Hello,

We are a small machining and moulding shop, and we supply a racing club that wants a one-design class: every pilot flies the same 10 inch FPV quadcopter, so the pilot decides the race. Motors and propellers must therefore come from us with the aircraft. We expect to build 200 a year, sold ready built.

Each aircraft carries two six-cell packs (22.2 V, 0.8 kg together), held by 20 mm straps. Both have XT60 plugs and are flown together. Without packs it should weigh no more than 1.3 kg, and across the spinning propellers it must stay within 700 mm. With packs on, we want thrust of six times the weight in 2 second bursts. Each arm must carry 40 N upward at its motor.

It must take the class's 19 mm camera with M2 side screws, a speed controller on a 30.5 mm M3 square, and a video transmitter on a 20 mm M2 square. Pilots set the camera by hand, without tools, anywhere from 20 to 45 degrees up. Spectators must be able to follow the aircraft at dusk, so we want lights that show from every side.

They fly over grass and dust in dry weather, and they hit gates. A pilot should change a propeller beside the track with one tool in two minutes. A bent arm should be replaceable on a club bench with hand tools and a soldering iron, keeping the rest of the aircraft.

Parts and labour should come to about 900 euros. We have no equipment for carbon laminate, and we cannot print flexible plastics.

Regards

# The design

**What the race asks of the airframe**

At the brief's limits the aircraft weighs 1.3 + 0.8 = 2.1 kg. Six times that weight is 2.1 × 9.81 × 6 / 4 = 31 N a motor. The arms are rated at 40 N, so 40 N sizes the structure. Gate strikes have no figure; they call for soft tips and separate arms.

**Four discs inside 700 mm**

1. *An X, with the nose between two arms.* A plus layout would put a propeller disc 63 mm ahead of the centre, in the camera's picture.
2. *Motors at radius 190 mm.* Neighbouring shafts are 190 × √2 = 269 mm apart, which leaves about 15 mm between 254 mm discs. The swept span is 380 + 254 = 634 mm. Using all 700 mm would lengthen each arm by 33 mm and add about 34 g of tube, with nothing gained in the brief.

**Arms that can be replaced**

3. *Four separate arms between two cross-shaped plates.* A frame cut in one piece has fewer screws, but one bent arm scraps it.
4. *Eight-sided aluminium 6061-T6 tube, 28.5 × 18 mm with a 1.2 mm wall.* A flat bar of equal width and mass would be 3.3 mm thick. Over the 113 mm from plate edge to motor it would bend 3.3 mm at 40 N; the tube bends 0.06 mm. The weakest section is at the outer root screws: 40 N × 122.5 mm / 337 mm³ = 15 MPa, before the local rise at the holes.
5. *Three M3 screws a root, one at radius 43 and two at 67.5 mm.* Taking the whole load on the screws, the outer pair pulls 40 × 147 / 24.5 = 240 N, or 120 N each. The press nuts' shanks stand 1 mm out of the bottom plate and locate the arm.
6. *A sleeve round every screw through the tube.* It is 0.2 mm shorter than the tube's inside height, so the walls can close only that far before metal carries the clamp.
7. *Plates of 3 mm aluminium 7075-T6, 18 mm apart.* The gap is also the electronics bay. Carbon would have to be bought in ready cut; the cost aim keeps this work on the shop's own router.
8. *TPU inserts in both ends of each arm.* The outer one is the bumper. At 800 of each a year, and with no flexible printing, they are moulded.

**Thrust for two seconds**

9. *Direct-drive outrunners, 900 rpm per volt.* This winding gives 0.0106 N m per ampere, so 52 A gives 0.55 N m. At that torque the propeller is estimated to give 33 N at 15,700 rpm; at the rated 0.35 N m it gives 21 N. A geared motor would add a gear pair where crashes land.
10. *Current.* Four motors at the peak deliver 4 × 0.55 × 1,644 rad/s = 3.6 kW, or 163 A at 22.2 V before losses. With 14 % lost in windings and controller it becomes 190 A, which is all that the speed controller allows for 3 s; after that it holds the two plugs to 120 A.
11. *Two 685 bearings a motor, centred 21 mm apart.* Thrust passes from the shaft's lower washer into the lower bearing and against a shoulder in the base. A squeezed O-ring under the shaft's collar preloads both bearings without shims.
12. *Propellers of glass-filled nylon, two of each hand,* so that the motors' reaction torques cancel. Eight grooves in the seat grip the hub, and one M5 locknut holds it.

**Camera, lights and packs**

13. *The camera turns on its two side screws in the canopy's cheeks.* Curved washers press with 60 N/mm × 0.2 mm = 12 N each, for about 10 N mm of friction. In a full-thrust climb the camera needs about 0.0072 kg × 66 m/s² × 3 mm = 1.4 N mm. Stops end the tilt at 15 and 50 degrees.
14. *A light strip on both sides of every arm.* These sides are flat for 9 mm, and the strips are 4.6 mm high.
15. *Packs underneath, on a 3 mm rubber pad.* The top belongs to camera and boards. The pad stands at least 1 mm proud of the nuts and screw heads beside it. The price is that the aircraft lands on its packs.
16. *A skid plate of 4 mm nylon beneath the packs.* Without it, stones and hard landings would strike the cells. The packs' straps hold it, and cross it in a groove 2 mm deep, which keeps their 1.5 mm of webbing off the ground. It covers two packs of up to 120 × 36 mm. The model is drawn without packs, so there the straps hold the plate against the pad.
17. *A red cap on each plug.* Once one pack is connected, the other plug's pins are live. The cap grips them and stays on until that plug's own pack goes in. After a flight it goes back on as soon as that pack is unplugged, because the other pack still feeds the pins.
18. *A written rule with every aircraft:* connect only packs whose measured voltages agree to 0.1 V. Taking a low 10 milliohms between the packs, 0.1 V drives 10 A, well under a plug's 60 A. A full pack at 25.2 V would drive 420 A into one at 21 V.

**Leads kept out of the propellers**

Three motor leads run outward under a soft cover, turn down through the bumper and return inside the tube. The light strips bend in through the bumper's sides, and their leads join the others. The speed controller lies in the bay with the light board above it; flight controller and video transmitter sit on rubber bushes under the canopy. A seven-core ribbon joins the two levels through a window in the top plate.

**How each family is made**

- Plates: routed, drilled, chamfered and anodised; the top one is countersunk.
- Arms: sawn from bought tube, both ends drilled in one holding, anodised.
- Bumpers, root inserts, lead covers and plug caps: moulded TPU. The inserts' hollows narrow from the mouth so that the core draws.
- Canopy and plug holder: nylon powder printing in PA12. At 200 a year the cost aim rules out a canopy mould with side cores.
- Motor bases and bell caps: turned and milled aluminium 7075-T6.
- Flux rings: turned S355 steel. Shafts: turned 420 stainless, hardened and ground.
- Crush sleeves: turned aluminium.
- Propellers: moulded PA6-GF30, bores drilled and reamed.
- Pad: laser-cut EPDM sheet.
- Skid plate: routed PA6 sheet.
- Flight controller and light board: etched and assembled FR4.
- Bought: wound stators, magnets, bearings, speed controller, camera, radio parts, light strips, plugs, straps and fasteners.

**Order of assembly**

1. Press the bearings into the base; bond on stator and lead cover.
2. Press shaft and flux ring to the cap, bond in the magnets, and balance the bell. Fit it with its O-ring, washer and screw.
3. Press the sleeves into the inserts. Thread the leads through the loose bumper and down the tube, then push the bumper in.
4. Screw on the motor, tape on the lights, and push in the root insert.
5. Build the board stack and canopy on the top plate.
6. Fit nuts, studs, speed controller, plugs and pad to the bottom plate.
7. Drop each arm on its nuts and solder its leads. Fit the light board and plug in the lights.
8. Plug in the ribbon, lower the top plate, tighten the twelve root screws and tie the capacitors.
9. Check motor order and failsafe, cap the plugs, strap on the skid plate, then fit the propellers.

To change an arm, cut the tie, undo the root screws, lift the top plate, unplug the ribbon, the lights and the light board's feed, undo the four nylon nuts, lift the light board, and unsolder three leads. Motor, inserts and lights then move to the new tube.

**Check against the brief**

- Mass, 1.3 kg without packs: not shown yet; the estimate is 1.2 kg with skid plate, straps and plug caps, to be weighed with all wiring. If it is over, the skid plate and canopy must be lightened.
- Span, 700 mm: met, 634 mm.
- Thrust, six times weight for 2 s: to be tested on a thrust stand. 4 × 33 / (2.0 × 9.81) = 6.7, but 6.4 at the mass limit, where six times the weight takes 31 N of the estimated 33 N a motor. Greater losses than 14 %, or under 22.2 V at the plugs, would cut the 33 N through the current limit; below 31 N the propeller must change.
- 40 N an arm: met by calculation: 15 MPa nominal in the tube, which yields at 240; at most 40 × 147 / (2 × 30.4 mm³) = 97 MPa nominal in the plates at the inner screws, of about 460; and 120 N a screw, of about 3,000.
- Camera, 20 to 45 degrees by hand: the range is met, 15 to 50. At 15 degrees the lens funnel hides the foot of the view; the picture at 20 is to be checked, and the funnel widened if it cuts in.
- Camera, board, plug and strap interfaces: met, with 19 mm and M2 side screws, 30.5 mm M3, 20 mm M2, two XT60, and 22 mm slots for 20 mm straps.
- Lights from every side: eight strips face all four ways; how well they show at dusk, and from straight below, is to be tested.
- Propeller change: one 8 mm spanner; the two minutes are to be timed.
- Arm change: met with hex keys, a 5.5 mm spanner, side cutters and a soldering iron, but it is bench work, and the taped light strips may have to be renewed, so spare tubes must come with new ones.
- Gate strikes, grass and dust: to be tested. The bearings have shields only.
- 200 a year: the processes suit it; the machine hours are not costed.
- 900 euros: not costed. Shop-cut aluminium, a printed canopy, four identical arms and bought stators serve it. The tube is a special section, and its minimum order is still to be priced.

Weak spots still open:

- With a rigid root, an arm with about 146 g of motor and propeller resonates near √(649,000 N/m / 0.146 kg) / 2π = 336 Hz. The rotor turns at 262 Hz at full thrust, and the plates' flexibility brings the two closer. The two blades pass at twice the rotor's rate, so they cross the arm's frequency near 10,000 rpm, within the flying range. The arm's frequency must be recalculated with the plates, and these thickened if it nears 262 Hz; the flight controller must filter out the blades' rate. Vibration must be tested.
- The packs are unfused, since a blown fuse drops the aircraft. They must be charged alike, and the free plug's pins are live until the second pack is connected, and bare from the moment their cap comes off. After a flight, the plug that is freed first is live and bare until its cap is back on or the other pack is unplugged. Before release we must work out a fuse for each pack, so that the other flies on, and a switch that keeps free pins dead.
- The skid plate spreads a hard landing over the packs, but doesn't lead it past them. If tests mark the cells, feet on the arms must carry it.
- Full thrust lasts 3 s at most, and may take each 60 A plug to 95 A for that time. A contact then warms by 95² × 0.00055 ohm × 3 s / 1 J/K = 15 K; the plug's maker has yet to confirm the overload.
- A hard knock, above 10 N mm / (0.0072 kg × 3 mm) = 460 m/s², can turn the camera; it needs stiffer washers.

Before release the skid plate must be tested on stones and in hard landings, under the club's own packs, whose size the brief doesn't give, and the caps must be shown to stay on in handling. Going without plate, caps or voltage rule is a fire risk, and I will release no aircraft to the club until all three, the pack fuses and the switch are in place and tested.

design.py (build123d, millimetres) builds the pieces and their assembly, and ends with product, the parts list, where each made piece names the folder of its shop programs. Its other words: bodies: what moves as one, the first standing still; joins: how the copies of a body hold; joints: a tree, each at 0 in the pose drawn; holds_by: the pair that keeps a setting, or hand, or load; flexible: thin and springy; stops: copies that meet at the end of a range; cables: drawn only; order: each copy with the way it comes from, and how far; show: about six seconds of the product at work; in_place: wound, tied or threaded where it sits; yearly: how many are made in a year; spec: the ratings, loads, sizes and flows of such a product; drives: what moves each axis; tools: tool points with their payload; balances: it walks, flies, swims or balances. Part 1 of 2:

FILE: design.py
"""Spec racing quadcopter: a true X with tube arms, 10 inch propellers and light strips."""
import functools
import math

from build123d import *


# ---------------------------------------------------------------- layout
MOTOR_R = 190
ARMS = {"front left": 270, "rear left": 0, "rear right": 90, "front right": 180}
NOSE = 225                      # heading of the nose; "ahead" and "left" are counted from it
M3_CLEAR, M2_CLEAR, TAPPING_PILOT, TAPPING_L = 3.4, 2.4, 1.6, 8
WASHER_T = 0.5
M3_CSK = 6.72                   # ISO 10642 M3

# ---------------------------------------------------------------- plates
PLATE_T, PLATE_R, LIMB_W, LIMB_CLIP, PLATE_CHAMFER = 3, 77, 27, 4.5, 0.8
LIMB_ROOT, WEB_CORNER = 45.3, (37.8, 17)
WINDOW, WINDOW_CORNER = [(17, 13.5), (24.3, 13.5), (25.4, 16.2)], 1.5       # half of a window, mirrored in the diagonal
EDGE_HOLE_R, TIE_HOLE_Y, FOOT_HOLE_Y = 33.9, 5.5, 12.8
SPARE_SQUARE = 27.4             # the top plate's spare countersunk holes
ROOT_SCREWS = [(43, 0), (67.5, 4.5), (67.5, -4.5)]
NUT_HOLE, NUT_SHANK_L, NUT_FLANGE_D, NUT_FLANGE_T = 4.2, 4, 6.5, 1.5                         # M3 press nuts, whose shanks stand proud and locate the arms
STACK_NUT_HOLE, STACK_NUT_SHANK_L, STACK_NUT_FLANGE_D, STACK_NUT_FLANGE_T = 2.8, 1.8, 4.5, 1.5      # M2 press nuts
KNURL = 0.05                    # a press nut's knurl stands 0.3 over its hole, and is drawn plain
STRAP_SLOT_L, STRAP_SLOT_W = 22, 4.5        # for two 20 mm straps, one a pack: up between the packs, out over the plate and down round its side edge
PAD_T, PAD_R, PAD_LIMB_W, PAD_SQUARE, PAD_CORNER, PAD_HOLE = 3, 62, 14, 37, 2, 7.2           # the packs' grip pad, thicker than the nuts and heads beside it
STRAP_W, STRAP_T, STRAP_IN, STRAP_OUT = 20, 1.5, 1.7, 39        # a strap's loop runs from the slot to outside the plate's edge
SKID_L, SKID_W, SKID_T, SKID_CORNER, SKID_EDGE, SKID_GROOVE, SKID_GROOVE_W = 120, 77, 4, 8, 1.5, 2, 24      # the plate beneath the packs

# ---------------------------------------------------------------- arms
ARM_W, ARM_H, ARM_CHAMFER, ARM_ROOT, ARM_END = 28.5, 18, 4.5, 38, 208
ARM_WALL, PILOT_HOLE = 1.2, 4.4
MOTOR_SQUARE = 12
SHAFT_HOLE = 8
SLEEVE_D, SLEEVE_BORE, SLEEVE_L, SLEEVE_CHAMFER = 6, M3_CLEAR, ARM_H - 2 * ARM_WALL - 0.2, 0.3

# ---------------------------------------------------------------- inserts (TPU 95A; the shop prints none, so they are moulded
INSERT_GRIP, INSERT_LEAD, SLEEVE_SEAT = 0.05, 0.6, 5.7     # they press in the tube and on the sleeves
INSERT_WALL, WAY_TAPER, SIDE_SLOT_L = 1.3, 0.4, 20
INSERT_EDGE = 0.6
SIDE_WINDOW_H = 7
ROOT_FLANGE = 1.5
ROOT_INSERT_END, BUMPER_START = 73, 178
BUMPER_END, BUMPER_WINDOW_END, LEAD_WINDOW_W = 222.5, 217.5, 10
STRIP_H, STRIP_T, STRIP_END, STRIP_BEND = 4.6, 2.1, 208, 4.8

# ---------------------------------------------------------------- heights
BOTTOM_Z = SKID_T + PAD_T       # with no packs in, the skid plate lies against the pad
ARM_Z = BOTTOM_Z + PLATE_T + ARM_H / 2
TOP_Z = ARM_Z + ARM_H / 2
DECK_Z = TOP_Z + PLATE_T

# ---------------------------------------------------------------- motor, 3115 900 KV; heights from the arm's top face
BELL_D, BELL_LOW, BELL_TOP, BELL_EDGE = 36, 8, 34.5, 2.5
SEAT_D, SEAT_Z, SHAFT_D, SHAFT_TOP = 14, 36.5, 5, 51
VENTS, VENT_OUT, BIG_VENT_IN, BIG_VENT_W, SMALL_VENT_IN, SMALL_VENT_W, VENT_CORNER = 8, 14.4, 9, 4.7, 11, (1.9, 3.3), 0.8
FOOT_D, FOOT_H, LOBE_D, LOBE_BLEND = 17, 6.2, 6.6, 2.6
FLANGE_D, FLANGE_FLAT_D, FLANGE_RIM, FLANGE_TOP = 31.8, 25, 7.8, 9.5
BASE_VENT_R, BASE_VENT_W, BASE_VENT_ARC, NOTCH_R, NOTCH_W, NOTCH_CORNER = 12.8, 3.6, 44, 9.4, 8.5, 1.6
COLUMN_D, SHOULDER_D, COLUMN_BORE, COLUMN_TOP = 13, 13.8, 9.6, 29
BEARING_D, BEARING_W, BEARING_SEAT, LOW_BEARING_Z = 11, 5, 10.985, 3    # 685ZZ in an N7 seat
BALL_CIRCLE, BALL_D = 8, 1.6
O_RING_BORE, O_RING_CORD, O_RING_GAP = 4.8, 1, 0.8      # an O-ring under the shaft's collar, squeezed by a fifth, preloads both bearings
SHAFT_LOW, COLLAR_Z = LOW_BEARING_Z, COLUMN_TOP + O_RING_GAP
STATOR_D, STATOR_H, STATOR_Z, TEETH, TOOTH_W, YOKE_D, SHOE_T, SLOT_GAP = 31, 15, 13, 12, 2.4, 16.6, 0.9, 1.6
COIL_IN, COIL_OUT, COIL_W, END_TURN = 8.6, 14.2, (4.2, 6.4), 2.5
POLES, MAGNET_T, MAGNET_L, MAGNET_ARC, BOND = 14, 0.9, 16, 19, 0.02
RING_WALL, AIR_GAP = 1.4, 0.2                           # the ring carries the magnets' flux below the steel's knee
RING_BORE, CAP_BORE = BELL_D - 2 * RING_WALL, STATOR_D + 2 * AIR_GAP
SPIGOT_Z, CAP_CEILING, RING_PRESS = 28, 32, 0.05
RING_TOP = BELL_TOP - BELL_EDGE
FINGER_L, FINGER_D, FINGER_ARC = 1.5, RING_BORE - 0.1, 6.3      # the cap's fingers space the magnets
HUB_BORE, HUB_PRESS, HUB_SEAT_TOP, COLLAR_D, COLLAR_FILLET, JOURNAL_D = 6, 0.03, 36.2, 7.6, 0.5, 4.99
THREAD_Z, RETAINER_D, RETAINER_DEPTH, RETAINER_DRILL, RETAINER_DRILL_DEPTH = 43.5, 2.5, 7, 2.05, 8.5
SERRATIONS, SERRATION_W, SERRATION_DEPTH, SERRATION_IN = 8, 1.5, 0.3, 4.6                   # grooves that grip the propeller
LEAD_IN = 0.3
COVER_W, COVER_LOW, COVER_TOP, COVER_END, COVER_EDGE = 8.4, 4.2, 7.5, 27, 0.6
COVER_START, COVER_TONGUE, COVER_WALL, LEAD_Z = 12.6, 15.6, 0.8, 5.5

# ---------------------------------------------------------------- propeller, 10 x 6
HUB_D, HUB_H, PROP_BORE, PROP_DRAFT = 16, 9, 5.03, 1
POCKET_ANGLES, POCKET_R, POCKET_D, POCKET_DEPTH = (45, 90, 135), 5.3, 2.6, 6.5
HOLLOW_AT, HOLLOW = (10.2, 0.6), (6.4, 2.2, 4.8)            # under each root: its middle and its half axes
CAMBER, EDGE_LAND = 0.05, 0.8   # the edges keep a land for the mould
# The root flares to the hub's full height. At full thrust it bears 35 MPa (under 60 in its corners), and the neck 45;
# radius, leading edge (y, z), trailing edge (y, z), thickness, tail (0.5 round, 1 a wedge)
BLADE = [(4, 6.6, 4.6, -6.6, 3.2, 7.8, 0.55), (8, 6.3, 5.4, -6.0, 2.7, 7.7, 0.55), (14, 5.8, 8.7, -4.5, 1.1, 5.4, 0.65), (22, 6.6, 11.8, -4.8, 1.0, 4.2, 0.7),
         (32, 7.4, 13.0, -7.8, 2.0, 3.2, 0.8), (45, 7.2, 12.3, -11.5, 2.4, 2.5, 1), (60, 6.1, 11.0, -13.6, 3.1, 2.0, 1), (80, 3.1, 9.5, -14.1, 4.3, 1.6, 1),
         (100, -0.5, 8.1, -13.3, 5.0, 1.3, 1), (115, -3.4, 7.2, -12.7, 5.3, 1.1, 1), (121, -4.6, 6.7, -12.5, 5.2, 1.0, 1), (124.5, -6.0, 6.3, -12.5, 5.2, 1.0, 1),
         (126.5, -8.4, 5.8, -12.5, 5.2, 0.9, 1)]
BLADE_STATIONS = [BLADE[0][0] + n * (BLADE[-1][0] - BLADE[0][0]) / 35 for n in range(36)]

PROFILE = [(37.3, 0), (41.7, 17.4), (26.7, 32.5), (7.8, 30.3), (-40.2, 23.6), (-37.3, 0)]
PLAN, SIDE_LEAN, CANOPY_H, ROOF_CHAMFER = [(42, 13.3), (7.8, 23.2), (-41, 14.8)], 6.5, 34, 0.6      # half widths at the deck
NOSE_EDGE, BROW_W, BROW_DEPTH = 0.8, 10, 0.7
CANOPY_WALL, PEG_D, PEG_L, LUG_W, LUG_H = 2, 2, 2, 4, 2     # two pegs locate it in the deck's edge holes
ROOM = [(35.3, 0), (39.5, 16.8), (26, 30.4), (8, 28.3), (-35.3, 22.3), (-35.3, 0)]
CHEEK_EDGE = [(31.3, 0), (31.6, 4), (24.5, 8), (21.3, 13.5), (19.8, 22.5)]
SIDE_OPENING = CHEEK_EDGE + [(18.3, 25.1), (15.5, 26.4), (7.5, 26.4), (-28.5, 21.2), (-33.5, 15.7), (-32.2, 0)]
CHEEK = CHEEK_EDGE + [(19.8, 30.8), (27, 31.4), (40.5, 17.1), (36.3, 0)]
BUTTRESS, BUTTRESS_Y = [(-30.8, 0), (-32.8, 14.5), (-36, 14.5), (-36, 0)], (10, 14)
FIN_PROFILE = [(-2, 28.7), (-34, 29.5), (-40.2, 23.6), (-36, 23)]
FIN_W, FIN_H, FIN_BLEND = 8, 6, 3
PIVOT, CAMERA_TILT, TILT_RANGE = (28, 17.5), 45, (15, 50)
DISH_D, DISH_FLOOR_D, DISH_FLOOR_Y, DISH_DEPTH = 12.6, 6, 11.8, 2.6
LENS_OPENING, FUNNEL, FUNNEL_CORNER, FUNNEL_DROP, FUNNEL_DEPTH, FACE_AT = 12, (16.5, 18.5), 6.5, 0.5, 1.6, 9.7
SPRING_D, SPRING_BORE, SPRING_T, SPRING_H, SPRING_SQUEEZE = 5, 2.2, 0.15, 0.6, 0.2          # curved spring washers rub on the cheeks
CAMERA_PLAY = 0.25              # a side
PILOT_DEPTH, STOP_AT, STOP_W, STOP_H = 6, 5.3, 3.4, 9
CAMERA_W, CAMERA_BACK, CAMERA_FRONT, LENS_D, LENS_FRONT, GLASS_D, GLASS_RISE = 19, 8, 2, 10.8, 7.4, 9.6, 1.2      # 19 mm micro camera
ANTENNA_X, ANTENNA_D, ANTENNA_L, ANTENNA_TOP = -29, 4, 24, 27.5                             # a half-wave dipole for 5.8 GHz
ANTENNA_LOW = ANTENNA_TOP - ANTENNA_L
RECEIVER_W, RECEIVER_T, RECEIVER_X = 10, 3, 2           # under the roof, far from the deck and from the video antenna

# ---------------------------------------------------------------- boards
STACK_SQUARE, STACK_BOARD, STACK_CORNER, STACK_HOLE = 20, 27, 2, 3                          # 20 x 20 M2 stack
BUSH_D, BUSH_H, FC_T, VTX_T = 4.6, 3.5, 1, 1.2                                              # the bushes, 4 free, are drawn squeezed
FC_Z = DECK_Z + BUSH_H
VTX_Z = FC_Z + FC_T + BUSH_H
ESC_SQUARE, ESC_W, ESC_CORNER_R, ESC_T, ESC_BOLT = 30.5, 44, 28.5, 1.6, 3.2                 # 30.5 x 30.5 M3 stack
ESC_NOTCH_X, ESC_NOTCH_W, LAND_T = -12.5, 15, 0.3
BATTERY_PAD_X, BATTERY_PAD_L, BATTERY_PAD_Y, BATTERY_PAD_W = -8.2, 7.4, 6, 9.6              # plus on the left, minus on the right
STUD_L, HEX_AF, STANDOFF_H, SPACER_D, SPACER_H, STUD_NUT_H = 20, 5.5, 6, 5.5, 4, 2.4
PHASE_PADS = [(22.5, -5.5), (26.8, 0), (22.5, 5.5)]        # along and across an arm
ESC_Z = BOTTOM_Z + PLATE_T + STANDOFF_H
LIGHT_W, LIGHT_T, LIGHT_CORNER = 38, 1, 3.5                # light board
LIGHT_NOTCH_X, LIGHT_NOTCH_W, LIGHT_NOTCH_CORNER = -3, 23.6, 1      # it leaves the battery joints open
LIGHT_Z = ESC_Z + ESC_T + SPACER_H
FRONT_SOCKET, REAR_SOCKET, FEED_SOCKET = (18.3, 7), (4, 13.5), (-6.5, 18.3)     # their mouths, on the light board's left half
FEED_PAD_Y, FEED_PAD_PITCH = 20.3, 2.4
SOCKET_H, SOCKET_PITCH, RECEIVER_SOCKET_Y = 2.9, 1, -3.2   # JST SH
CAPACITOR_D, CAPACITOR_L, CAPACITOR_Y, TIE_W, TIE_T = 12.5, 20, -22.8, 1.8, 0.9             # two cans under the deck
CAPACITOR_PITCH, CAPACITOR_PAD_Y, LEG_D = 5, -20.4, 0.6
CAPACITOR_Z = TOP_Z - CAPACITOR_D / 2
TIE_HEAD_X = -9                 # beside the way of a USB plug

PLUG_L, PLUG_W, PLUG_H, PLUG_KEY, PIN_PITCH, CUP_D, CUP_L = 16, 15.8, 8.2, 2.6, 7.2, 4.4, 3.5       # XT60, lying flat
PLUG_BACK, PLUG_PITCH, GROOVE_X, GROOVE_W, GROOVE_DEPTH = -31, 9.6, -3.5, 3, 0.6
HOLDER_END, HOLDER_WALL, HOLDER_PLAY, HOLDER_STOP = -43, 1.8, 0.1, 1.4
EAR_D, EAR_H, EAR_X, EAR_Y = 5.6, 6.5, -27.5, 13
PLUG_CAP_HEAD, PLUG_CAP_DEPTH, PLUG_CAP_INSET, PLUG_CAP_BORE, PLUG_CAP_BORE_L = 4, 7.5, 0.9, 3.4, 7         # it grips the plug's 3.5 mm pins

UP = (Align.CENTER, Align.CENTER, Align.MIN)
DOWN = (Align.CENTER, Align.CENTER, Align.MAX)


def square(side):
    return [(sx * side / 2, sy * side / 2) for sx, sy in ((1, 1), (-1, 1), (-1, -1), (1, -1))]


def turned(points, angle):
    c, s = math.cos(math.radians(angle)), math.sin(math.radians(angle))
    return [(x * c - y * s, x * s + y * c) for x, y in points]


def fourfold(points):
    return [p for a in (0, 90, 180, 270) for p in turned(points, a)]


def outline(points):
    """A polygon where its points put it, facing up whichever way round they run."""
    twice_area = sum(a[0] * b[1] - b[0] * a[1] for a, b in zip(points, points[1:] + points[:1]))
    return Face(Wire.make_polygon(points if twice_area > 0 else points[::-1]))


def arm_section(inset=0.0):
    """The arm's eight-sided section, or that section set in all round."""
    w, h, c = ARM_W / 2 - inset, ARM_H / 2 - inset, ARM_CHAMFER - inset * (2 - math.sqrt(2))
    half = [(w - c, -h), (w, c - h), (w, h - c), (w - c, h)]
    return half + [(-y, -z) for y, z in half]


MOTOR_SCREWS = [(MOTOR_R + x, y) for x, y in square(MOTOR_SQUARE)]
EDGE_HOLES = turned(fourfold([(EDGE_HOLE_R, s * y) for y in (TIE_HOLE_Y, FOOT_HOLE_Y) for s in (1, -1)]), NOSE)
CANOPY_SCREWS = [(sx * EDGE_HOLE_R, sy * FOOT_HOLE_Y) for sx in (1, -1) for sy in (1, -1)]
HOLDER_SCREWS = [(EAR_X, EAR_Y), (EAR_X, -EAR_Y)]
PRESS_NUTS, STUDS = fourfold(ROOT_SCREWS), turned(square(ESC_SQUARE), NOSE)
CANOPY_PEGS = [(sx * EDGE_HOLE_R, -TIE_HOLE_Y) for sx in (1, -1)]
CAPACITORS = [sx * CAPACITOR_D / 2 for sx in (1, -1)]
CAPACITOR_LEGS = [(x + s * CAPACITOR_PITCH / 2, CAPACITOR_PAD_Y) for x in CAPACITORS for s in (1, -1)]
ROOF_SLOPE = math.degrees(math.atan2(PROFILE[3][1] - PROFILE[4][1], PROFILE[3][0] - PROFILE[4][0]))
CEILING_SLOPE = math.degrees(math.atan2(ROOM[3][1] - ROOM[4][1], ROOM[3][0] - ROOM[4][0]))
LIMB = [(PLATE_R, LIMB_W / 2 - LIMB_CLIP), (PLATE_R - LIMB_CLIP, LIMB_W / 2), (LIMB_ROOT, LIMB_W / 2), WEB_CORNER]
PLATE_OUTLINE = fourfold([(x, -y) for x, y in LIMB[::-1]] + LIMB)
WINDOW_OUTLINE = WINDOW + [(y, x) for x, y in WINDOW[::-1]]
BIG_VENT = [(BIG_VENT_IN, -BIG_VENT_W / 2), (VENT_OUT, -BIG_VENT_W / 2), (VENT_OUT, BIG_VENT_W / 2), (BIG_VENT_IN, BIG_VENT_W / 2)]
SMALL_VENT = [(SMALL_VENT_IN, -SMALL_VENT_W[0] / 2), (VENT_OUT, -SMALL_VENT_W[1] / 2), (VENT_OUT, SMALL_VENT_W[1] / 2), (SMALL_VENT_IN, SMALL_VENT_W[0] / 2)]


# ================================================================ frame
def plate_blank():
    with BuildPart() as plate:
        with BuildSketch():
            add(outline(PLATE_OUTLINE))
            with BuildSketch(mode=Mode.PRIVATE) as window:
                add(outline(WINDOW_OUTLINE))
                fillet(window.vertices(), WINDOW_CORNER)
            with PolarLocations(0, 4):
                add(window.sketch, mode=Mode.SUBTRACT)
        extrude(amount=PLATE_T)
        chamfer(plate.edges().group_by(Axis.Z)[-1], PLATE_CHAMFER)
        with Locations(EDGE_HOLES):
            Hole(M2_CLEAR / 2)
    return plate.part


def make_top_plate():
    with BuildPart() as plate:
        add(plate_blank())
        with Locations([(x, y, PLATE_T) for x, y in fourfold(ROOT_SCREWS) + turned(square(SPARE_SQUARE), NOSE)]):
            CounterSinkHole(M3_CLEAR / 2, M3_CSK / 2, counter_sink_angle=90)
        with Locations(turned(square(STACK_SQUARE), NOSE)):
            Hole(STACK_NUT_HOLE / 2)
    return plate.part


def make_bottom_plate():
    with BuildPart() as plate:
        add(plate_blank())
        with Locations(PRESS_NUTS):
            Hole(NUT_HOLE / 2)
        with Locations(STUDS):
            Hole(M3_CLEAR / 2)
        with Locations(turned(HOLDER_SCREWS, NOSE)):
            Hole(M2_CLEAR / 2)
        with BuildSketch():
            SlotOverall(STRAP_SLOT_L, STRAP_SLOT_W, rotation=NOSE)
        extrude(amount=PLATE_T, mode=Mode.SUBTRACT)
        chamfer(plate.edges(Select.LAST).group_by(Axis.Z)[-1], PLATE_CHAMFER)
    return plate.part


def make_battery_pad():
    with BuildPart() as pad:
        with BuildSketch() as sheet:
            Rectangle(PAD_SQUARE, PAD_SQUARE, rotation=NOSE)
            Rectangle(2 * PAD_R, PAD_LIMB_W)
            Rectangle(PAD_LIMB_W, 2 * PAD_R)
            fillet(sheet.vertices(), PAD_CORNER)
            SlotOverall(STRAP_SLOT_L, STRAP_SLOT_W, rotation=NOSE, mode=Mode.SUBTRACT)
            with Locations(STUDS + fourfold(ROOT_SCREWS[:1])):
                Circle(PAD_HOLE / 2, mode=Mode.SUBTRACT)
        extrude(amount=PAD_T)
    return pad.part


def make_skid_plate():
    """Lies under both packs, its length along x, with the straps in a groove across its underside."""
    with BuildPart() as skid:
        with BuildSketch():
            RectangleRounded(SKID_L, SKID_W, SKID_CORNER)
        extrude(amount=SKID_T)
        chamfer(skid.edges().group_by(Axis.Z)[0], SKID_EDGE)
        Box(SKID_GROOVE_W, 2 * SKID_W, SKID_GROOVE, align=UP, mode=Mode.SUBTRACT)
        with BuildSketch():
            SlotOverall(STRAP_SLOT_L, STRAP_SLOT_W)
        extrude(amount=SKID_T, mode=Mode.SUBTRACT)
    return skid.part


def make_arm():
    with BuildPart() as arm:
        with BuildSketch(Plane.YZ.offset(ARM_ROOT)):
            add(outline(arm_section()))
            add(outline(arm_section(ARM_WALL)), mode=Mode.SUBTRACT)
        extrude(amount=ARM_END - ARM_ROOT)
        with Locations(ROOT_SCREWS):
            Hole(PILOT_HOLE / 2)
        with Locations(MOTOR_SCREWS):
            Hole(M3_CLEAR / 2)
        with Locations((MOTOR_R, 0)):
            Cylinder(SHAFT_HOLE / 2, ARM_H, align=UP, mode=Mode.SUBTRACT)
    return arm.part


def cable_way(mouth, end):
    """An insert's hollow, which narrows from its mouth."""
    with BuildPart() as hollow:
        for x, taper in ((mouth, 0), (end, WAY_TAPER)):
            with BuildSketch(Plane.YZ.offset(x)):
                add(outline(arm_section(ARM_WALL + INSERT_WALL + taper)))
        loft(ruled=True)
    return hollow.part


def make_root_insert():
    with BuildPart() as insert:
        with BuildSketch(Plane.YZ.offset(ARM_ROOT)):
            add(outline(arm_section(ARM_WALL - INSERT_GRIP)))
        extrude(amount=ROOT_INSERT_END - ARM_ROOT)
        chamfer(insert.faces().sort_by(Axis.X)[-1].edges(), INSERT_LEAD)
        with BuildSketch(Plane.YZ.offset(ARM_ROOT)):
            add(outline(arm_section()))
        extrude(amount=-ROOT_FLANGE)
        fillet(insert.faces().sort_by(Axis.X)[0].edges(), INSERT_EDGE)
        add(cable_way(ARM_ROOT - ROOT_FLANGE, ROOT_INSERT_END), mode=Mode.SUBTRACT)
        with BuildSketch(Plane.XZ):                             # lightening slots
            with Locations(((ARM_ROOT + ROOT_INSERT_END) / 2, 0)):
                SlotCenterToCenter(SIDE_SLOT_L, SIDE_WINDOW_H)
        extrude(amount=ARM_W, both=True, mode=Mode.SUBTRACT)
        with Locations(ROOT_SCREWS):
            Hole(SLEEVE_SEAT / 2)
    return insert.part


def make_bumper():
    nose = BUMPER_END - ARM_CHAMFER
    with BuildPart() as bumper:
        with BuildSketch(Plane.YZ.offset(ARM_END)):
            add(outline(arm_section()))
        extrude(amount=BUMPER_END - ARM_END)
        for plane, half in ((Plane.XY, ARM_W / 2), (Plane.XZ, ARM_H / 2)):      # the tip's facets
            with BuildSketch(plane):
                add(outline([(ARM_END, -half), (nose, -half), (BUMPER_END, ARM_CHAMFER - half), (BUMPER_END, half - ARM_CHAMFER), (nose, half), (ARM_END, half)]))
            extrude(amount=ARM_W, both=True, mode=Mode.INTERSECT)
        fillet([edge for edge in bumper.edges() if edge.center().X > ARM_END], INSERT_EDGE)
        with BuildSketch(Plane.YZ.offset(ARM_END)):
            add(outline(arm_section(ARM_WALL - INSERT_GRIP)))
        extrude(amount=BUMPER_START - ARM_END)
        chamfer(bumper.faces().sort_by(Axis.X)[0].edges(), INSERT_LEAD)
        add(cable_way(BUMPER_START, BUMPER_WINDOW_END), mode=Mode.SUBTRACT)
        with BuildSketch(Plane.XZ):                             # lightening slots
            with Locations(((BUMPER_START + ARM_END) / 2, 0)):
                SlotOverall(SIDE_SLOT_L, SIDE_WINDOW_H)
        extrude(amount=ARM_W, both=True, mode=Mode.SUBTRACT)
        with Locations(((ARM_END + BUMPER_WINDOW_END) / 2, 0)):
            Box(BUMPER_WINDOW_END - ARM_END, ARM_W, SIDE_WINDOW_H, mode=Mode.SUBTRACT)  # side windows, for the light strips
        with BuildSketch() as window:                                           # top window, for the motor leads
            with Locations(((ARM_END + BUMPER_WINDOW_END) / 2, 0)):
                Rectangle(BUMPER_WINDOW_END - ARM_END, LEAD_WINDOW_W)
            fillet(window.vertices().group_by(Axis.X)[-1], 2)
        extrude(amount=ARM_H, mode=Mode.SUBTRACT)
        with Locations(MOTOR_SCREWS):
            Hole(SLEEVE_SEAT / 2)
    return bumper.part


def make_crush_sleeve():
    with BuildPart() as sleeve:
        Cylinder(SLEEVE_D / 2, SLEEVE_L, align=UP)
        chamfer(sleeve.edges().filter_by(GeomType.CIRCLE), SLEEVE_CHAMFER)
        Hole(SLEEVE_BORE / 2)
    return sleeve.part


def canopy_prism(profile, inset):
    """A side profile, trimmed by the leaning side facets."""
    with BuildPart() as prism:
        for z in (0, CANOPY_H):
            half = [(x, y - inset - z * math.tan(math.radians(SIDE_LEAN))) for x, y in PLAN]
            with BuildSketch(Plane.XY.offset(z)):
                add(outline(half + [(x, -y) for x, y in half[::-1]]))
        loft(ruled=True)
        with BuildSketch(Plane.XZ):
            add(outline(profile))
        extrude(amount=PLAN[1][1], both=True, mode=Mode.INTERSECT)
    return prism.part


def make_canopy():
    tilt = math.radians(CAMERA_TILT)
    sight = Plane((PIVOT[0], 0, PIVOT[1]), x_dir=(-math.sin(tilt), 0, math.cos(tilt)), z_dir=(math.cos(tilt), 0, math.sin(tilt)))
    ridge = Plane((PROFILE[4][0], 0, PROFILE[4][1]), x_dir=(0, 1, 0), z_dir=Vector(1, 0, 0).rotate(Axis.Y, -ROOF_SLOPE))
    with BuildPart() as fin:
        with BuildSketch(ridge) as section:                     # blended into the roof on both sides
            Rectangle(FIN_W, FIN_H, align=(Align.CENTER, Align.MIN))
            Rectangle(FIN_W + 4 * FIN_BLEND, CANOPY_WALL / 2, align=(Align.CENTER, Align.MAX))
            fillet([v for v in section.vertices() if abs(v.Y) < 0.01 and abs(v.X) < FIN_W], FIN_BLEND)
        extrude(amount=-PROFILE[4][0])
        with BuildSketch(Plane.XZ):
            add(outline(FIN_PROFILE))
        extrude(amount=FIN_W / 2 + FIN_BLEND - 0.4, both=True, mode=Mode.INTERSECT)
    with BuildPart() as cheek:
        with BuildSketch(Plane.XZ.offset(CAMERA_W / 2 + CAMERA_PLAY)):
            add(outline(CHEEK))
        extrude(amount=CAMERA_W)
        chamfer(cheek.faces().sort_by(Axis.Y)[-1].edges(), INSERT_LEAD)
        mirror(about=Plane.XZ)
    with BuildPart() as room:
        add(canopy_prism(ROOM, CANOPY_WALL))
        add(cheek.part, mode=Mode.SUBTRACT)                     # the cheeks that carry the camera stay
        for angle, side in zip(TILT_RANGE, (1, -1)):            # and two bars that end its tilt
            with Locations(Pos(PIVOT[0], 0, PIVOT[1]) * Rot(0, -angle, 0) * Pos(-STOP_AT, 0, side * (CAMERA_W + STOP_H) / 2)):
                Box(STOP_W, CAMERA_W + 2, STOP_H, mode=Mode.SUBTRACT)
    with BuildPart() as canopy:
        add(canopy_prism(PROFILE, 0))
        fillet([e for e in canopy.edges() if e.center().X > PROFILE[2][0] - 0.1 and e.center().Z > 0], NOSE_EDGE)
        roof, lean = [e for e in canopy.edges() if min(v.Z for v in e.vertices()) > PIVOT[1] and abs(e.center().Y) > DISH_FLOOR_Y and e.center().X < CHEEK_EDGE[-1][0]], math.radians(45 + SIDE_LEAN / 2)
        for edge in roof:                                       # the roof's four long edges are bevelled
            out = Vector(0, math.copysign(math.cos(lean), edge.center().Y), math.sin(lean))
            out = (out - edge.tangent_at(0) * out.dot(edge.tangent_at(0))).normalized()
            split(bisect_by=Plane(edge.center() - out * ROOF_CHAMFER, z_dir=out), keep=Keep.BOTTOM)
        add(fin.part)
        add(room.part, mode=Mode.SUBTRACT)
        with BuildSketch(Plane.XZ):
            add(outline(SIDE_OPENING))
        extrude(amount=PLAN[1][1], both=True, mode=Mode.SUBTRACT)
        for side in (1, -1):
            with BuildSketch(Plane.XZ.offset(side * BUTTRESS_Y[0])):
                add(outline(BUTTRESS))
            extrude(amount=side * (BUTTRESS_Y[1] - BUTTRESS_Y[0]))
            with Locations(Plane((PIVOT[0], side * DISH_FLOOR_Y, PIVOT[1]), z_dir=(0, side, 0))):
                Cone(DISH_FLOOR_D / 2, DISH_D / 2, DISH_DEPTH, align=UP, mode=Mode.SUBTRACT)
                with Locations((0, 0, DISH_DEPTH)):
                    Cylinder(DISH_D / 2, CAMERA_W, align=UP, mode=Mode.SUBTRACT)
                Cylinder(M2_CLEAR / 2, CAMERA_W, mode=Mode.SUBTRACT)
        with BuildSketch(sight.offset(FACE_AT - FUNNEL_DEPTH)):                 # funnel round the lens
            Circle(LENS_OPENING / 2)
        with BuildSketch(sight.offset(FACE_AT + 0.1)):
            with Locations((-FUNNEL_DROP, 0)):
                RectangleRounded(*FUNNEL, FUNNEL_CORNER)
        loft(mode=Mode.SUBTRACT)
        with BuildSketch(sight.offset(FACE_AT - BROW_DEPTH)):                   # and the recess from it up to the roof
            Rectangle(FUNNEL[0], BROW_W, align=(Align.MIN, Align.CENTER))
        extrude(amount=2 * BROW_DEPTH, taper=-45, mode=Mode.SUBTRACT)
        with Locations(sight):
            Cylinder(LENS_OPENING / 2, FACE_AT, align=UP, mode=Mode.SUBTRACT)
        with Locations(CANOPY_PEGS):
            Box(LUG_W, LUG_W, LUG_H, align=UP)
            Cylinder(PEG_D / 2, PEG_L, align=DOWN)
        chamfer(canopy.edges().group_by(Axis.Z)[0], LEAD_IN)
        with Locations(CANOPY_SCREWS):
            Cylinder(TAPPING_PILOT / 2, PILOT_DEPTH, align=UP, mode=Mode.SUBTRACT)
        with Locations((ANTENNA_X, 0, ANTENNA_LOW)):
            Cylinder(ANTENNA_D / 2 + 0.1, ANTENNA_L, align=UP, mode=Mode.SUBTRACT)
    return canopy.part


def make_plug_holder():
    """An XT60 lies above its web and one below it, on a rib in the plug's groove; the plates shut both pockets."""
    pocket, web = PLUG_W + 2 * HOLDER_PLAY, PLUG_PITCH - PLUG_H
    with BuildPart() as holder:
        with Locations(((HOLDER_END + EAR_X) / 2, 0)):
            Box(EAR_X - HOLDER_END, pocket + 2 * HOLDER_WALL, ARM_H - 2 * HOLDER_PLAY, align=UP)
        chamfer(holder.edges().group_by(Axis.Z)[-1], LEAD_IN)
        with BuildSketch():
            with Locations((EAR_X, 0)):
                SlotCenterToCenter(2 * EAR_Y, EAR_D, rotation=90)
        extrude(amount=EAR_H)
        with BuildSketch():                                     # the pockets, and the way for the solder cups between their stops
            with Locations((PLUG_BACK + HOLDER_PLAY, 0)):
                Rectangle(PLUG_L, pocket, align=(Align.MAX, Align.CENTER))
                Rectangle(2 * PLUG_L, pocket - 2 * HOLDER_STOP)
        extrude(amount=ARM_H, mode=Mode.SUBTRACT)
        with Locations(((HOLDER_END + EAR_X) / 2, 0, ARM_H / 2)):
            Box(EAR_X - HOLDER_END, pocket, web)
        with Locations((PLUG_BACK + GROOVE_X, 0, ARM_H / 2)):
            Box(GROOVE_W - 2 * HOLDER_PLAY, pocket, web + 2 * (GROOVE_DEPTH - HOLDER_PLAY))
        with Locations(HOLDER_SCREWS):
            Hole(TAPPING_PILOT / 2)
    return holder.part


def make_plug_cap():
    """Shares the battery plug's origin; it shuts the mouth and grips the pins."""
    with BuildPart() as cap:
        with BuildSketch(Plane.YZ.offset(-PLUG_L)):
            add(outline(plug_shell()))
        extrude(amount=-PLUG_CAP_HEAD)
        chamfer(cap.faces().sort_by(Axis.X)[0].edges(), INSERT_EDGE)
        with BuildSketch(Plane.YZ.offset(-PLUG_L)):
            add(outline(plug_shell()))
            offset(amount=-PLUG_CAP_INSET, kind=Kind.INTERSECTION)
        extrude(amount=PLUG_CAP_DEPTH)
        with BuildSketch(Plane.YZ.offset(PLUG_CAP_DEPTH - PLUG_L)):
            with Locations((PIN_PITCH / 2, 0), (-PIN_PITCH / 2, 0)):
                Circle(PLUG_CAP_BORE / 2)
        extrude(amount=-PLUG_CAP_BORE_L, mode=Mode.SUBTRACT)
    return cap.part


# ================================================================ motor
def foot_outline():
    with BuildSketch() as foot:
        Circle(FOOT_D / 2)
        with Locations(square(MOTOR_SQUARE)):
            Circle(LOBE_D / 2)
        fillet([v for v in foot.vertices() if abs(math.hypot(v.X, v.Y) - FOOT_D / 2) < 0.01 and min(abs(v.X), abs(v.Y)) > 1], LOBE_BLEND)
    return foot.sketch


def make_motor_base():
    seat, column, c = BEARING_SEAT / 2, COLUMN_D / 2, LEAD_IN
    low_shoulder, high_shoulder = LOW_BEARING_Z + BEARING_W, COLUMN_TOP - BEARING_W
    with BuildPart() as base:
        with BuildSketch(Plane.XZ):
            add(outline([(seat + c, 0), (FLANGE_FLAT_D / 2, 0), (FLANGE_FLAT_D / 2, FOOT_H), (FLANGE_D / 2, FLANGE_RIM), (FLANGE_D / 2, FLANGE_TOP),
                         (SHOULDER_D / 2, FLANGE_TOP), (SHOULDER_D / 2, STATOR_Z), (column, STATOR_Z), (column, COLUMN_TOP - c), (column - c, COLUMN_TOP),
                         (seat + c, COLUMN_TOP), (seat, COLUMN_TOP - c), (seat, high_shoulder), (COLUMN_BORE / 2, high_shoulder),
                         (COLUMN_BORE / 2, low_shoulder), (seat, low_shoulder), (seat, c)]))
        revolve(axis=Axis.Z)
        with BuildSketch():
            Circle(FLANGE_D / 2)
            add(foot_outline(), mode=Mode.SUBTRACT)
        extrude(amount=FOOT_H, mode=Mode.SUBTRACT)
        with BuildSketch():                                     # three vents, and the notch for the leads
            for angle in (90, 180, 270):
                SlotArc(Edge.make_circle(BASE_VENT_R, start_angle=angle - BASE_VENT_ARC / 2, end_angle=angle + BASE_VENT_ARC / 2), BASE_VENT_W)
            with Locations((NOTCH_R + FLANGE_D / 4, 0)):
                RectangleRounded(FLANGE_D / 2, NOTCH_W, NOTCH_CORNER)
        extrude(amount=FLANGE_TOP, mode=Mode.SUBTRACT)
        with Locations(square(MOTOR_SQUARE)):                   # M3
            Cylinder(1.5, FLANGE_TOP, align=UP, mode=Mode.SUBTRACT)
    return base.part


def make_bell_cap():
    spigot, finger, tips, c = (RING_BORE + RING_PRESS) / 2, FINGER_D / 2, SPIGOT_Z - FINGER_L, LEAD_IN
    with BuildPart() as cap:
        with BuildSketch(Plane.XZ):
            with BuildLine():
                Polyline((BELL_D / 2 - BELL_EDGE, BELL_TOP), (SEAT_D / 2, BELL_TOP), (SEAT_D / 2, SEAT_Z), (HUB_BORE / 2, SEAT_Z), (HUB_BORE / 2, CAP_CEILING + c),
                         (HUB_BORE / 2 + c, CAP_CEILING), (CAP_BORE / 2, CAP_CEILING), (CAP_BORE / 2, tips), (finger - c, tips), (finger, tips + c),
                         (finger, SPIGOT_Z), (spigot, SPIGOT_Z + c), (spigot, RING_TOP), (BELL_D / 2, RING_TOP))
                JernArc((BELL_D / 2, RING_TOP), (0, 1), BELL_EDGE, 90)
            make_face()
        revolve(axis=Axis.Z)
        with BuildSketch(Plane.XY.offset(tips)):                # a pocket for each magnet's end, between the fingers
            with PolarLocations(0, POLES, MAGNET_ARC / 2):
                add(outline([(0, 0), *(turned([(BELL_D, 0)], side * (360 / POLES - FINGER_ARC) / 2)[0] for side in (1, -1))]))
            Circle(SEAT_D / 2, mode=Mode.SUBTRACT)
        extrude(amount=FINGER_L, mode=Mode.SUBTRACT)
        for vent, start in ((BIG_VENT, 0), (SMALL_VENT, 180 / VENTS)):
            with BuildSketch(Plane.XY.offset(CAP_CEILING)) as vents:
                with PolarLocations(0, VENTS, start):
                    add(outline(vent))
                fillet(vents.vertices(), VENT_CORNER)
            extrude(amount=BELL_TOP - CAP_CEILING, mode=Mode.SUBTRACT)
        with BuildSketch(Plane.XY.offset(SEAT_Z)):
            with PolarLocations(SERRATION_IN + SEAT_D / 4, SERRATIONS):
                SlotCenterToCenter(SEAT_D / 2, SERRATION_W)
        extrude(amount=-SERRATION_DEPTH, mode=Mode.SUBTRACT)
    return cap.part


def make_flux_ring():
    with BuildPart() as ring:
        with BuildSketch(Plane.XY.offset(BELL_LOW)):
            Circle(BELL_D / 2)
            Circle(RING_BORE / 2, mode=Mode.SUBTRACT)
        extrude(amount=RING_TOP - BELL_LOW)
        chamfer(ring.edges().group_by(Axis.Z)[0].sort_by(SortBy.RADIUS)[-1], LEAD_IN)
        chamfer(ring.edges().group_by(Axis.Z)[-1].sort_by(SortBy.RADIUS)[0], LEAD_IN)
    return ring.part


def make_motor_shaft():
    r, journal, seat, c = SHAFT_D / 2, JOURNAL_D / 2, (HUB_BORE + HUB_PRESS) / 2, LEAD_IN
    with BuildPart() as shaft:
        with BuildSketch(Plane.XZ) as section:
            add(outline([(0, SHAFT_LOW), (journal - c, SHAFT_LOW), (journal, SHAFT_LOW + c), (journal, COLLAR_Z), (COLLAR_D / 2, COLLAR_Z),
                         (COLLAR_D / 2, CAP_CEILING), (seat, CAP_CEILING), (seat, HUB_SEAT_TOP - c), (seat - c, HUB_SEAT_TOP), (r, HUB_SEAT_TOP),
                         (r, SHAFT_TOP - 2 * c), (r - 2 * c, SHAFT_TOP), (0, SHAFT_TOP)]))
            fillet(section.vertices().sort_by_distance((journal, COLLAR_Z))[0], COLLAR_FILLET)
        revolve(axis=Axis.Z)
        with Locations((0, 0, SHAFT_LOW)):                      # M2.5
            Cylinder(RETAINER_D / 2, RETAINER_DEPTH, align=UP, mode=Mode.SUBTRACT)
            Cylinder(RETAINER_DRILL / 2, RETAINER_DRILL_DEPTH, align=UP, mode=Mode.SUBTRACT)
    return shaft.part


def make_stator_core():
    with BuildPart() as core:
        with BuildSketch(Plane.XY.offset(STATOR_Z)):
            Circle(STATOR_D / 2)
            Circle(STATOR_D / 2 - SHOE_T, mode=Mode.SUBTRACT)
            with PolarLocations(STATOR_D / 2, TEETH, 180 / TEETH):
                Rectangle(4 * SHOE_T, SLOT_GAP, mode=Mode.SUBTRACT)
            with PolarLocations((STATOR_D - SHOE_T) / 4, TEETH):
                Rectangle((STATOR_D - SHOE_T) / 2, TOOTH_W)
            Circle(YOKE_D / 2)
            Circle(COLUMN_D / 2 + BOND, mode=Mode.SUBTRACT)
        extrude(amount=STATOR_H)
    return core.part


def make_stator_winding():
    low = STATOR_Z - END_TURN
    with BuildPart() as coil:
        for x, width in zip((COIL_IN, COIL_OUT), COIL_W):
            with BuildSketch(Plane.YZ.offset(x)):
                with Locations((0, STATOR_Z + STATOR_H / 2)):
                    RectangleRounded(width, STATOR_H + 2 * END_TURN, 1.8)
        loft(ruled=True)
        with Locations((COIL_IN, 0, STATOR_Z)):
            Box(STATOR_D, TOOTH_W, STATOR_H, align=UP, mode=Mode.SUBTRACT)
    with BuildPart() as winding:
        with PolarLocations(0, TEETH):
            add(coil.part)
        with BuildSketch(Plane.XY.offset(low + 0.4)):           # links between the coils
            Circle(COIL_IN + 0.6)
            Circle(SHOULDER_D / 2 + 0.5, mode=Mode.SUBTRACT)
        extrude(amount=1.4)
        with Locations((COVER_START - 1.5, 0, COVER_LOW)):      # the three phase ends, sleeved together
            Box(2.6, COVER_W - 2 * COVER_WALL, low - COVER_LOW + 1, align=UP)
    return winding.part


def make_magnet():
    with BuildPart() as magnet:
        with BuildSketch(Plane.XZ):
            with Locations((RING_BORE / 2 - BOND, SPIGOT_Z)):
                Rectangle(MAGNET_T - BOND, MAGNET_L, align=Align.MAX)
        revolve(axis=Axis.Z, revolution_arc=MAGNET_ARC)
    return magnet.part


def make_lead_cover():
    with BuildPart() as cover:
        with BuildSketch(Plane.YZ.offset(COVER_START)):
            with Locations((0, (COVER_LOW + COVER_TOP) / 2)):
                RectangleRounded(COVER_W, COVER_TOP - COVER_LOW, COVER_EDGE)
        extrude(amount=COVER_END - COVER_START)
        with Locations((COVER_START, 0, COVER_LOW + 1)):        # the tongue that is bonded in the base's notch
            Box(COVER_TONGUE - COVER_START, COVER_W, FLANGE_TOP - COVER_LOW - 1, align=(Align.MIN, Align.CENTER, Align.MIN))
        with Locations((COVER_START, 0, COVER_TOP - COVER_WALL)):
            Box(COVER_END - COVER_START - COVER_WALL, COVER_W - 2 * COVER_WALL, COVER_TOP, align=(Align.MIN, Align.CENTER, Align.MAX), mode=Mode.SUBTRACT)
    return cover.part


# ================================================================ propellers
def blade_section(x, y_nose, z_nose, y_tail, z_tail, thickness, tail):
    """A cambered aerofoil at radius x, its thickness laid off upright so that both mould halves draw."""
    chord = math.hypot(y_nose - y_tail, z_nose - z_tail)
    upright = chord / (y_nose - y_tail)
    shares = [0, 0.03, 0.1, 0.22, 0.4, 0.6, 0.8, 0.93, 1]
    shape = [math.sqrt(s) * (1 - s) ** tail for s in shares]
    with BuildLine() as section:
        ends = []
        for side in (1, -1):
            rise = [4 * CAMBER * chord * s * (1 - s) + side * (thickness - EDGE_LAND) / 2 * f / max(shape) for s, f in zip(shares, shape)]
            points = [(x, y_nose + s * (y_tail - y_nose), z_nose + s * (z_tail - z_nose) + upright * r + side * EDGE_LAND / 2) for s, r in zip(shares, rise)]
            add(Edge.make_spline([Vector(p) for p in points], parameters=[math.sqrt(s) for s in shares]))
            ends.append((points[0], points[-1]))
        for upper, lower in zip(*ends):
            Line(upper, lower)
    return Face(section.wire())


def blade_row(x):
    """The blade's sizes at any radius, on smooth curves through its rows that never overshoot them."""
    rates = [[(v - u) / (b[0] - a[0]) for u, v in zip(a, b)] for a, b in zip(BLADE, BLADE[1:])]
    slopes = [rates[0], *([2 * p * q / (p + q) if p * q > 0 else 0 for p, q in zip(a, b)] for a, b in zip(rates, rates[1:])), rates[-1]]
    k = max(n for n, row in enumerate(BLADE[:-1]) if row[0] <= x)
    step = BLADE[k + 1][0] - BLADE[k][0]
    t = (x - BLADE[k][0]) / step
    return [(1 + 2 * t) * (1 - t) ** 2 * a + t * (1 - t) ** 2 * step * p + t * t * (3 - 2 * t) * b + t * t * (t - 1) * step * q
            for a, b, p, q in zip(BLADE[k], BLADE[k + 1], slopes[k], slopes[k + 1])]


@functools.cache
def blade():
    with BuildPart() as part:
        loft([blade_section(*blade_row(x)) for x in BLADE_STATIONS])
    return part.part


def propeller_blank():
    with BuildPart() as blank:
        with BuildSketch(Plane.XZ) as hub:
            end = HUB_D / 2 - math.tan(math.radians(PROP_DRAFT)) * HUB_H / 2
            add(outline([(0, 0), (end, 0), (HUB_D / 2, HUB_H / 2), (end, HUB_H), (0, HUB_H)]))
            fillet(hub.vertices().group_by(Axis.Y)[-1].sort_by(Axis.X)[-1], 0.6)
        revolve(axis=Axis.Z)
        with PolarLocations(0, 2):
            add(blade())
    return blank.part


def hub_pockets():
    """The hub is cored from below, to either side of the blades' axis; a smooth hollow along each root keeps that from sinking."""
    with BuildPart() as hollow:
        Sphere(1, rotation=(0, 90, 0))
        scale(by=HOLLOW)
    with BuildPart() as pockets:
        with Locations([turned([(POCKET_R, 0)], side * angle)[0] for angle in POCKET_ANGLES for side in (1, -1)]):
            Cone(POCKET_D / 2, POCKET_D / 2 - math.tan(math.radians(PROP_DRAFT)) * POCKET_DEPTH, POCKET_DEPTH, align=UP)
        with PolarLocations(0, 2):
            with Locations(HOLLOW_AT):
                add(hollow.part)
    return pockets.solids()


@functools.cache
def make_propeller_ccw():
    with BuildPart() as propeller:
        add(propeller_blank())
        add(hub_pockets(), mode=Mode.SUBTRACT)
        Hole(PROP_BORE / 2)
    return propeller.part


def make_propeller_cw():
    with BuildPart() as propeller:
        add(mirror(make_propeller_ccw(), Plane.XZ, mode=Mode.PRIVATE))
    return propeller.part


# ================================================================ boards
def board(width, corner, thickness, holes, hole_d):
    with BuildPart() as part:
        with BuildSketch():
            RectangleRounded(width, width, corner)
            with Locations(square(holes)):
                Circle(hole_d / 2, mode=Mode.SUBTRACT)
        extrude(amount=thickness)
    return part.part


def make_flight_controller():
    return board(STACK_BOARD, STACK_CORNER, FC_T, STACK_SQUARE, STACK_HOLE)


def make_light_board():
    with BuildPart() as part:
        add(board(LIGHT_W, LIGHT_CORNER, LIGHT_T, ESC_SQUARE, ESC_BOLT))
        with BuildSketch():
            with Locations((LIGHT_NOTCH_X - LIGHT_W / 2, 0)):
                RectangleRounded(LIGHT_W, LIGHT_NOTCH_W, LIGHT_NOTCH_CORNER)
        extrude(amount=LIGHT_T, mode=Mode.SUBTRACT)
    return part.part


# ================================================================ bought units
def make_speed_controller():
    with BuildPart() as esc:
        with BuildSketch():
            Rectangle(ESC_W, ESC_W)
            Rectangle(2 * ESC_CORNER_R, 2 * ESC_CORNER_R, rotation=45, mode=Mode.INTERSECT)
            with Locations((ESC_NOTCH_X - ESC_W / 2, 0)):
                RectangleRounded(ESC_W, ESC_NOTCH_W, 1, mode=Mode.SUBTRACT)
            with Locations(square(ESC_SQUARE)):
                Circle(ESC_BOLT / 2, mode=Mode.SUBTRACT)
        extrude(amount=ESC_T)
        with BuildSketch(Plane.XY.offset(ESC_T)):               # all pads are on top: phases, battery, capacitors, light board
            with PolarLocations(0, 4, 45):
                with Locations(PHASE_PADS):
                    RectangleRounded(3, 2.8, 0.5)
            with Locations([(BATTERY_PAD_X, s * BATTERY_PAD_Y) for s in (1, -1)]):
                RectangleRounded(BATTERY_PAD_L, BATTERY_PAD_W, 0.5)
            with Locations(CAPACITOR_LEGS):
                Circle(0.8)
            with Locations([(FEED_SOCKET[0] + s * FEED_PAD_PITCH / 2, FEED_PAD_Y) for s in (1, -1)]):
                Rectangle(1.4, 2.4)
        extrude(amount=LAND_T)
        with Locations(CAPACITOR_LEGS):
            Hole(LEG_D / 2 + 0.05)
    return esc.part


def make_surge_diode():
    """In an SMC case."""
    with BuildPart() as diode:
        Box(7, 6, 2.3, align=UP)
    return diode.part

def make_power_stage():
    """The speed controller's 24 transistors, on its underside, on their heat spreader."""
    with BuildPart() as stage:
        with Locations((2.2, 0, 0)):
            with GridLocations(5.2, 3.9, 4, 6):
                Box(3.3, 3.3, 1, align=DOWN)
        with Locations((2.2, 0, -1)):
            Box(20, 23.6, 1, align=DOWN)
    return stage.part


def make_signal_socket():
    with BuildPart() as socket:
        Box(6, 10, SOCKET_H, align=UP)
        with Locations((2, 0, SOCKET_H / 2)):
            Box(2, 8, 1.2, mode=Mode.SUBTRACT)
    return socket.part


def make_driver_chip():
    with BuildPart() as chip:
        Box(6, 6, 0.9, align=UP)
    return chip.part


def make_video_transmitter():
    with BuildPart() as vtx:
        add(board(STACK_BOARD, STACK_CORNER, VTX_T, STACK_SQUARE, 2.2))
        with Locations((0, 0, VTX_T)):
            Box(13.6, 21, 2.6, align=UP)                        # shield can
            with Locations((10, -3), (-10, -3), (-10.5, 3.4)):  # camera, antenna and supply sockets
                Box(4, 5.6, 2, align=UP)
    return vtx.part


def make_receiver():
    with BuildPart() as receiver:
        Box(1.2, RECEIVER_W, RECEIVER_W, align=(Align.MIN, Align.CENTER, Align.CENTER))
        with Locations((0, 0, 2), (0, -2.4, -2.8)):             # ceramic antenna, socket
            Box(RECEIVER_T, 4.4, 3.6, align=(Align.MIN, Align.CENTER, Align.CENTER))
    return receiver.part


def make_antenna():
    with BuildPart() as antenna:
        Cylinder(ANTENNA_D / 2, ANTENNA_L, align=UP)
        chamfer(antenna.edges().filter_by(GeomType.CIRCLE), 0.5)
    return antenna.part


def make_camera():
    """Looks along x, about its side screws."""
    with BuildPart() as camera:
        with BuildSketch(Plane.YZ.offset(-CAMERA_BACK)):
            RectangleRounded(CAMERA_W, CAMERA_W, 1.5)
        extrude(amount=CAMERA_BACK + CAMERA_FRONT)
        chamfer(camera.edges().group_by(Axis.X)[-1], LEAD_IN)
        with BuildSketch(Plane.YZ):
            Circle(LENS_D / 2)
        extrude(amount=LENS_FRONT)
        for side in (1, -1):                                    # M2
            with Locations(Plane((0, side * CAMERA_W / 2, 0), z_dir=(0, side, 0))):
                Cylinder(1, 4.5, align=DOWN, mode=Mode.SUBTRACT)
    return camera.part


def make_lens():
    ball = (GLASS_D ** 2 / 4 + GLASS_RISE ** 2) / (2 * GLASS_RISE)
    with BuildPart() as lens:
        with Locations((LENS_FRONT + GLASS_RISE - ball, 0, 0)):
            Sphere(ball, rotation=(0, 90, 0))
        split(bisect_by=Plane.YZ.offset(LENS_FRONT))
    return lens.part


def make_light_strip():
    """Lies on the face y = 0, and bends into the bumper at its far end."""
    with BuildPart() as strip:
        with BuildLine() as path:
            Line((ARM_ROOT, 0), (STRIP_END, 0))
            JernArc((STRIP_END, 0), (1, 0), STRIP_BEND, -90)
        with BuildSketch(Plane.YZ.offset(ARM_ROOT)) as section:
            Rectangle(STRIP_T, STRIP_H, align=(Align.MIN, Align.CENTER))
            fillet(section.vertices().group_by(Axis.X)[-1], 1.8)
        sweep(path=path.wire())
    return strip.part


def plug_shell():
    w, h = PLUG_W / 2, PLUG_H / 2
    return [(w, -h), (w, h), (PLUG_KEY - w, h), (-w, h - PLUG_KEY), (-w, PLUG_KEY - h), (PLUG_KEY - w, -h)]


def make_battery_plug():
    """XT60, its mouth toward -x, its keyed edge, which is minus, toward -y."""
    shell, h = plug_shell(), PLUG_H / 2
    with BuildPart() as plug:
        with BuildSketch(Plane.YZ):
            add(outline(shell))
        extrude(amount=-PLUG_L)
        with BuildSketch(Plane.YZ.offset(-PLUG_L)):
            add(outline(shell))
            offset(amount=-0.7, kind=Kind.INTERSECTION)
        extrude(amount=PLUG_L / 2, mode=Mode.SUBTRACT)
        with Locations((GROOVE_X, 0, h), (GROOVE_X, 0, -h)):
            Box(GROOVE_W, PLUG_W, 2 * GROOVE_DEPTH, mode=Mode.SUBTRACT)
        for d, length in ((3.5, 1 - PLUG_L), (CUP_D, CUP_L)):   # pins, solder cups
            with BuildSketch(Plane.YZ):
                with Locations((PIN_PITCH / 2, 0), (-PIN_PITCH / 2, 0)):
                    Circle(d / 2)
            extrude(amount=length)
    return plug.part


def make_capacitor():
    """Its legs bend down through their holes."""
    reach, drop = CAPACITOR_PAD_Y - CAPACITOR_Y, CAPACITOR_Z - ESC_Z + 0.5
    with BuildPart() as capacitor:
        with BuildSketch(Plane.XZ):
            Circle(CAPACITOR_D / 2)
        extrude(amount=CAPACITOR_L)
        fillet(capacitor.edges().filter_by(GeomType.CIRCLE), 0.6)
        for x in (CAPACITOR_PITCH / 2, -CAPACITOR_PITCH / 2):
            with BuildLine() as leg:
                FilletPolyline((x, 0, 0), (x, reach, 0), (x, reach, -drop), radius=2 * LEG_D)
            with BuildSketch(Plane.XZ):
                with Locations((x, 0)):
                    Circle(LEG_D / 2)
            sweep(path=leg.wire())
    return capacitor.part


def make_cable_tie():
    """Round both capacitors, between whose axes its origin lies, and the deck above them."""
    rise = CAPACITOR_D / 2 + PLATE_T
    with BuildPart() as tie:
        with BuildSketch(Plane.XZ):
            for grow, mode in ((TIE_T, Mode.ADD), (0, Mode.SUBTRACT)):
                SlotCenterToCenter(CAPACITOR_D, CAPACITOR_D + 2 * grow, mode=mode)
                Rectangle(2 * (CAPACITOR_D + grow), rise + grow, align=(Align.CENTER, Align.MIN), mode=mode)
        extrude(amount=TIE_W / 2, both=True)
        with Locations((TIE_HEAD_X, 0, rise)):                  # the head
            Box(4, 3.6, 3, align=UP)
    return tie.part


def make_pack_strap():
    """Drawn with no pack in its loop, round the skid plate and the bottom plate; its origin lies on the groove's ceiling."""
    reach, rise = STRAP_OUT - STRAP_IN, SKID_T - SKID_GROOVE + PAD_T + PLATE_T
    with BuildPart() as strap:
        with BuildSketch(Plane.YZ):
            with Locations((STRAP_IN - STRAP_T, -STRAP_T)):
                Rectangle(reach + 2 * STRAP_T, rise + 2 * STRAP_T, align=Align.MIN)
            with Locations((STRAP_IN, 0)):
                Rectangle(reach, rise, align=Align.MIN, mode=Mode.SUBTRACT)
        extrude(amount=STRAP_W / 2, both=True)
    return strap.part


def make_rubber_bush():
    with BuildPart() as bush:
        Cylinder(BUSH_D / 2, BUSH_H, align=UP)
        Cylinder(STACK_HOLE / 2, BUSH_H + FC_T / 2, align=UP)
        Hole(1.05)
    return bush.part


def make_propeller_nut():
    with BuildPart() as nut:
        Cylinder(5.2, 0.9, align=UP)
        with BuildSketch():
            RegularPolygon(4, 6, major_radius=False)
        extrude(amount=3.9)
        Cylinder(3.8, 4.7, align=UP)
        fillet(nut.edges().group_by(Axis.Z)[-1], 0.6)
        Hole(SHAFT_D / 2)
    return nut.part


def make_press_nut(d, hole, shank_l, flange_d, flange_t):
    with BuildPart() as nut:
        Cylinder(flange_d / 2, flange_t, align=DOWN)
        Cylinder((hole + KNURL) / 2, shank_l, align=UP)
        chamfer(nut.edges().group_by(Axis.Z)[0] + nut.edges().group_by(Axis.Z)[-1], d / 10)
        Hole(d / 2)
    return nut.part


def make_ring(outside, bore, height):
    with BuildPart() as ring:
        Cylinder(outside / 2, height, align=UP)
        Hole(bore / 2)
    return ring.part


def make_hexagon(height):
    """An M3 nut or standoff."""
    with BuildPart() as nut:
        with BuildSketch():
            RegularPolygon(HEX_AF / 2, 6, major_radius=False)
        extrude(amount=height)
        Hole(1.5)
    return nut.part


def make_o_ring():
    with BuildPart() as ring:
        Torus((O_RING_BORE + O_RING_CORD) / 2, O_RING_CORD / 2)
    return ring.part


def make_spring_washer():
    """Curved, and drawn free."""
    with BuildPart() as spring:
        with BuildSketch(Plane.XZ):
            with BuildLine():
                for z in (0, SPRING_T):
                    ThreePointArc((-SPRING_D / 2, z), (0, z + SPRING_H - SPRING_T), (SPRING_D / 2, z))
                for x in (SPRING_D / 2, -SPRING_D / 2):
                    Line((x, 0), (x, SPRING_T))
            make_face()
        extrude(amount=SPRING_D, both=True)
        Cylinder(SPRING_D / 2 - 0.01, 2 * SPRING_H, mode=Mode.INTERSECT)
        Hole(SPRING_BORE / 2)
    return spring.part


def make_outer_ring():
    """With the shields, and the balls as one ring."""
    with BuildPart() as ring:
        Cylinder(BEARING_D / 2, BEARING_W, align=UP)
        chamfer(ring.edges().filter_by(GeomType.CIRCLE), LEAD_IN)
        Hole(3.6)
        with Locations((0, 0, BEARING_W / 2)):
            Torus(BALL_CIRCLE / 2, BALL_D / 2)
    return ring.part


def make_inner_ring():
    with BuildPart() as ring:
        add(make_ring(6.9, SHAFT_D, BEARING_W))
        with Locations((0, 0, BEARING_W / 2)):                  # raceway
            Torus(BALL_CIRCLE / 2, BALL_D / 2 + 0.01, mode=Mode.SUBTRACT)
    return ring.part
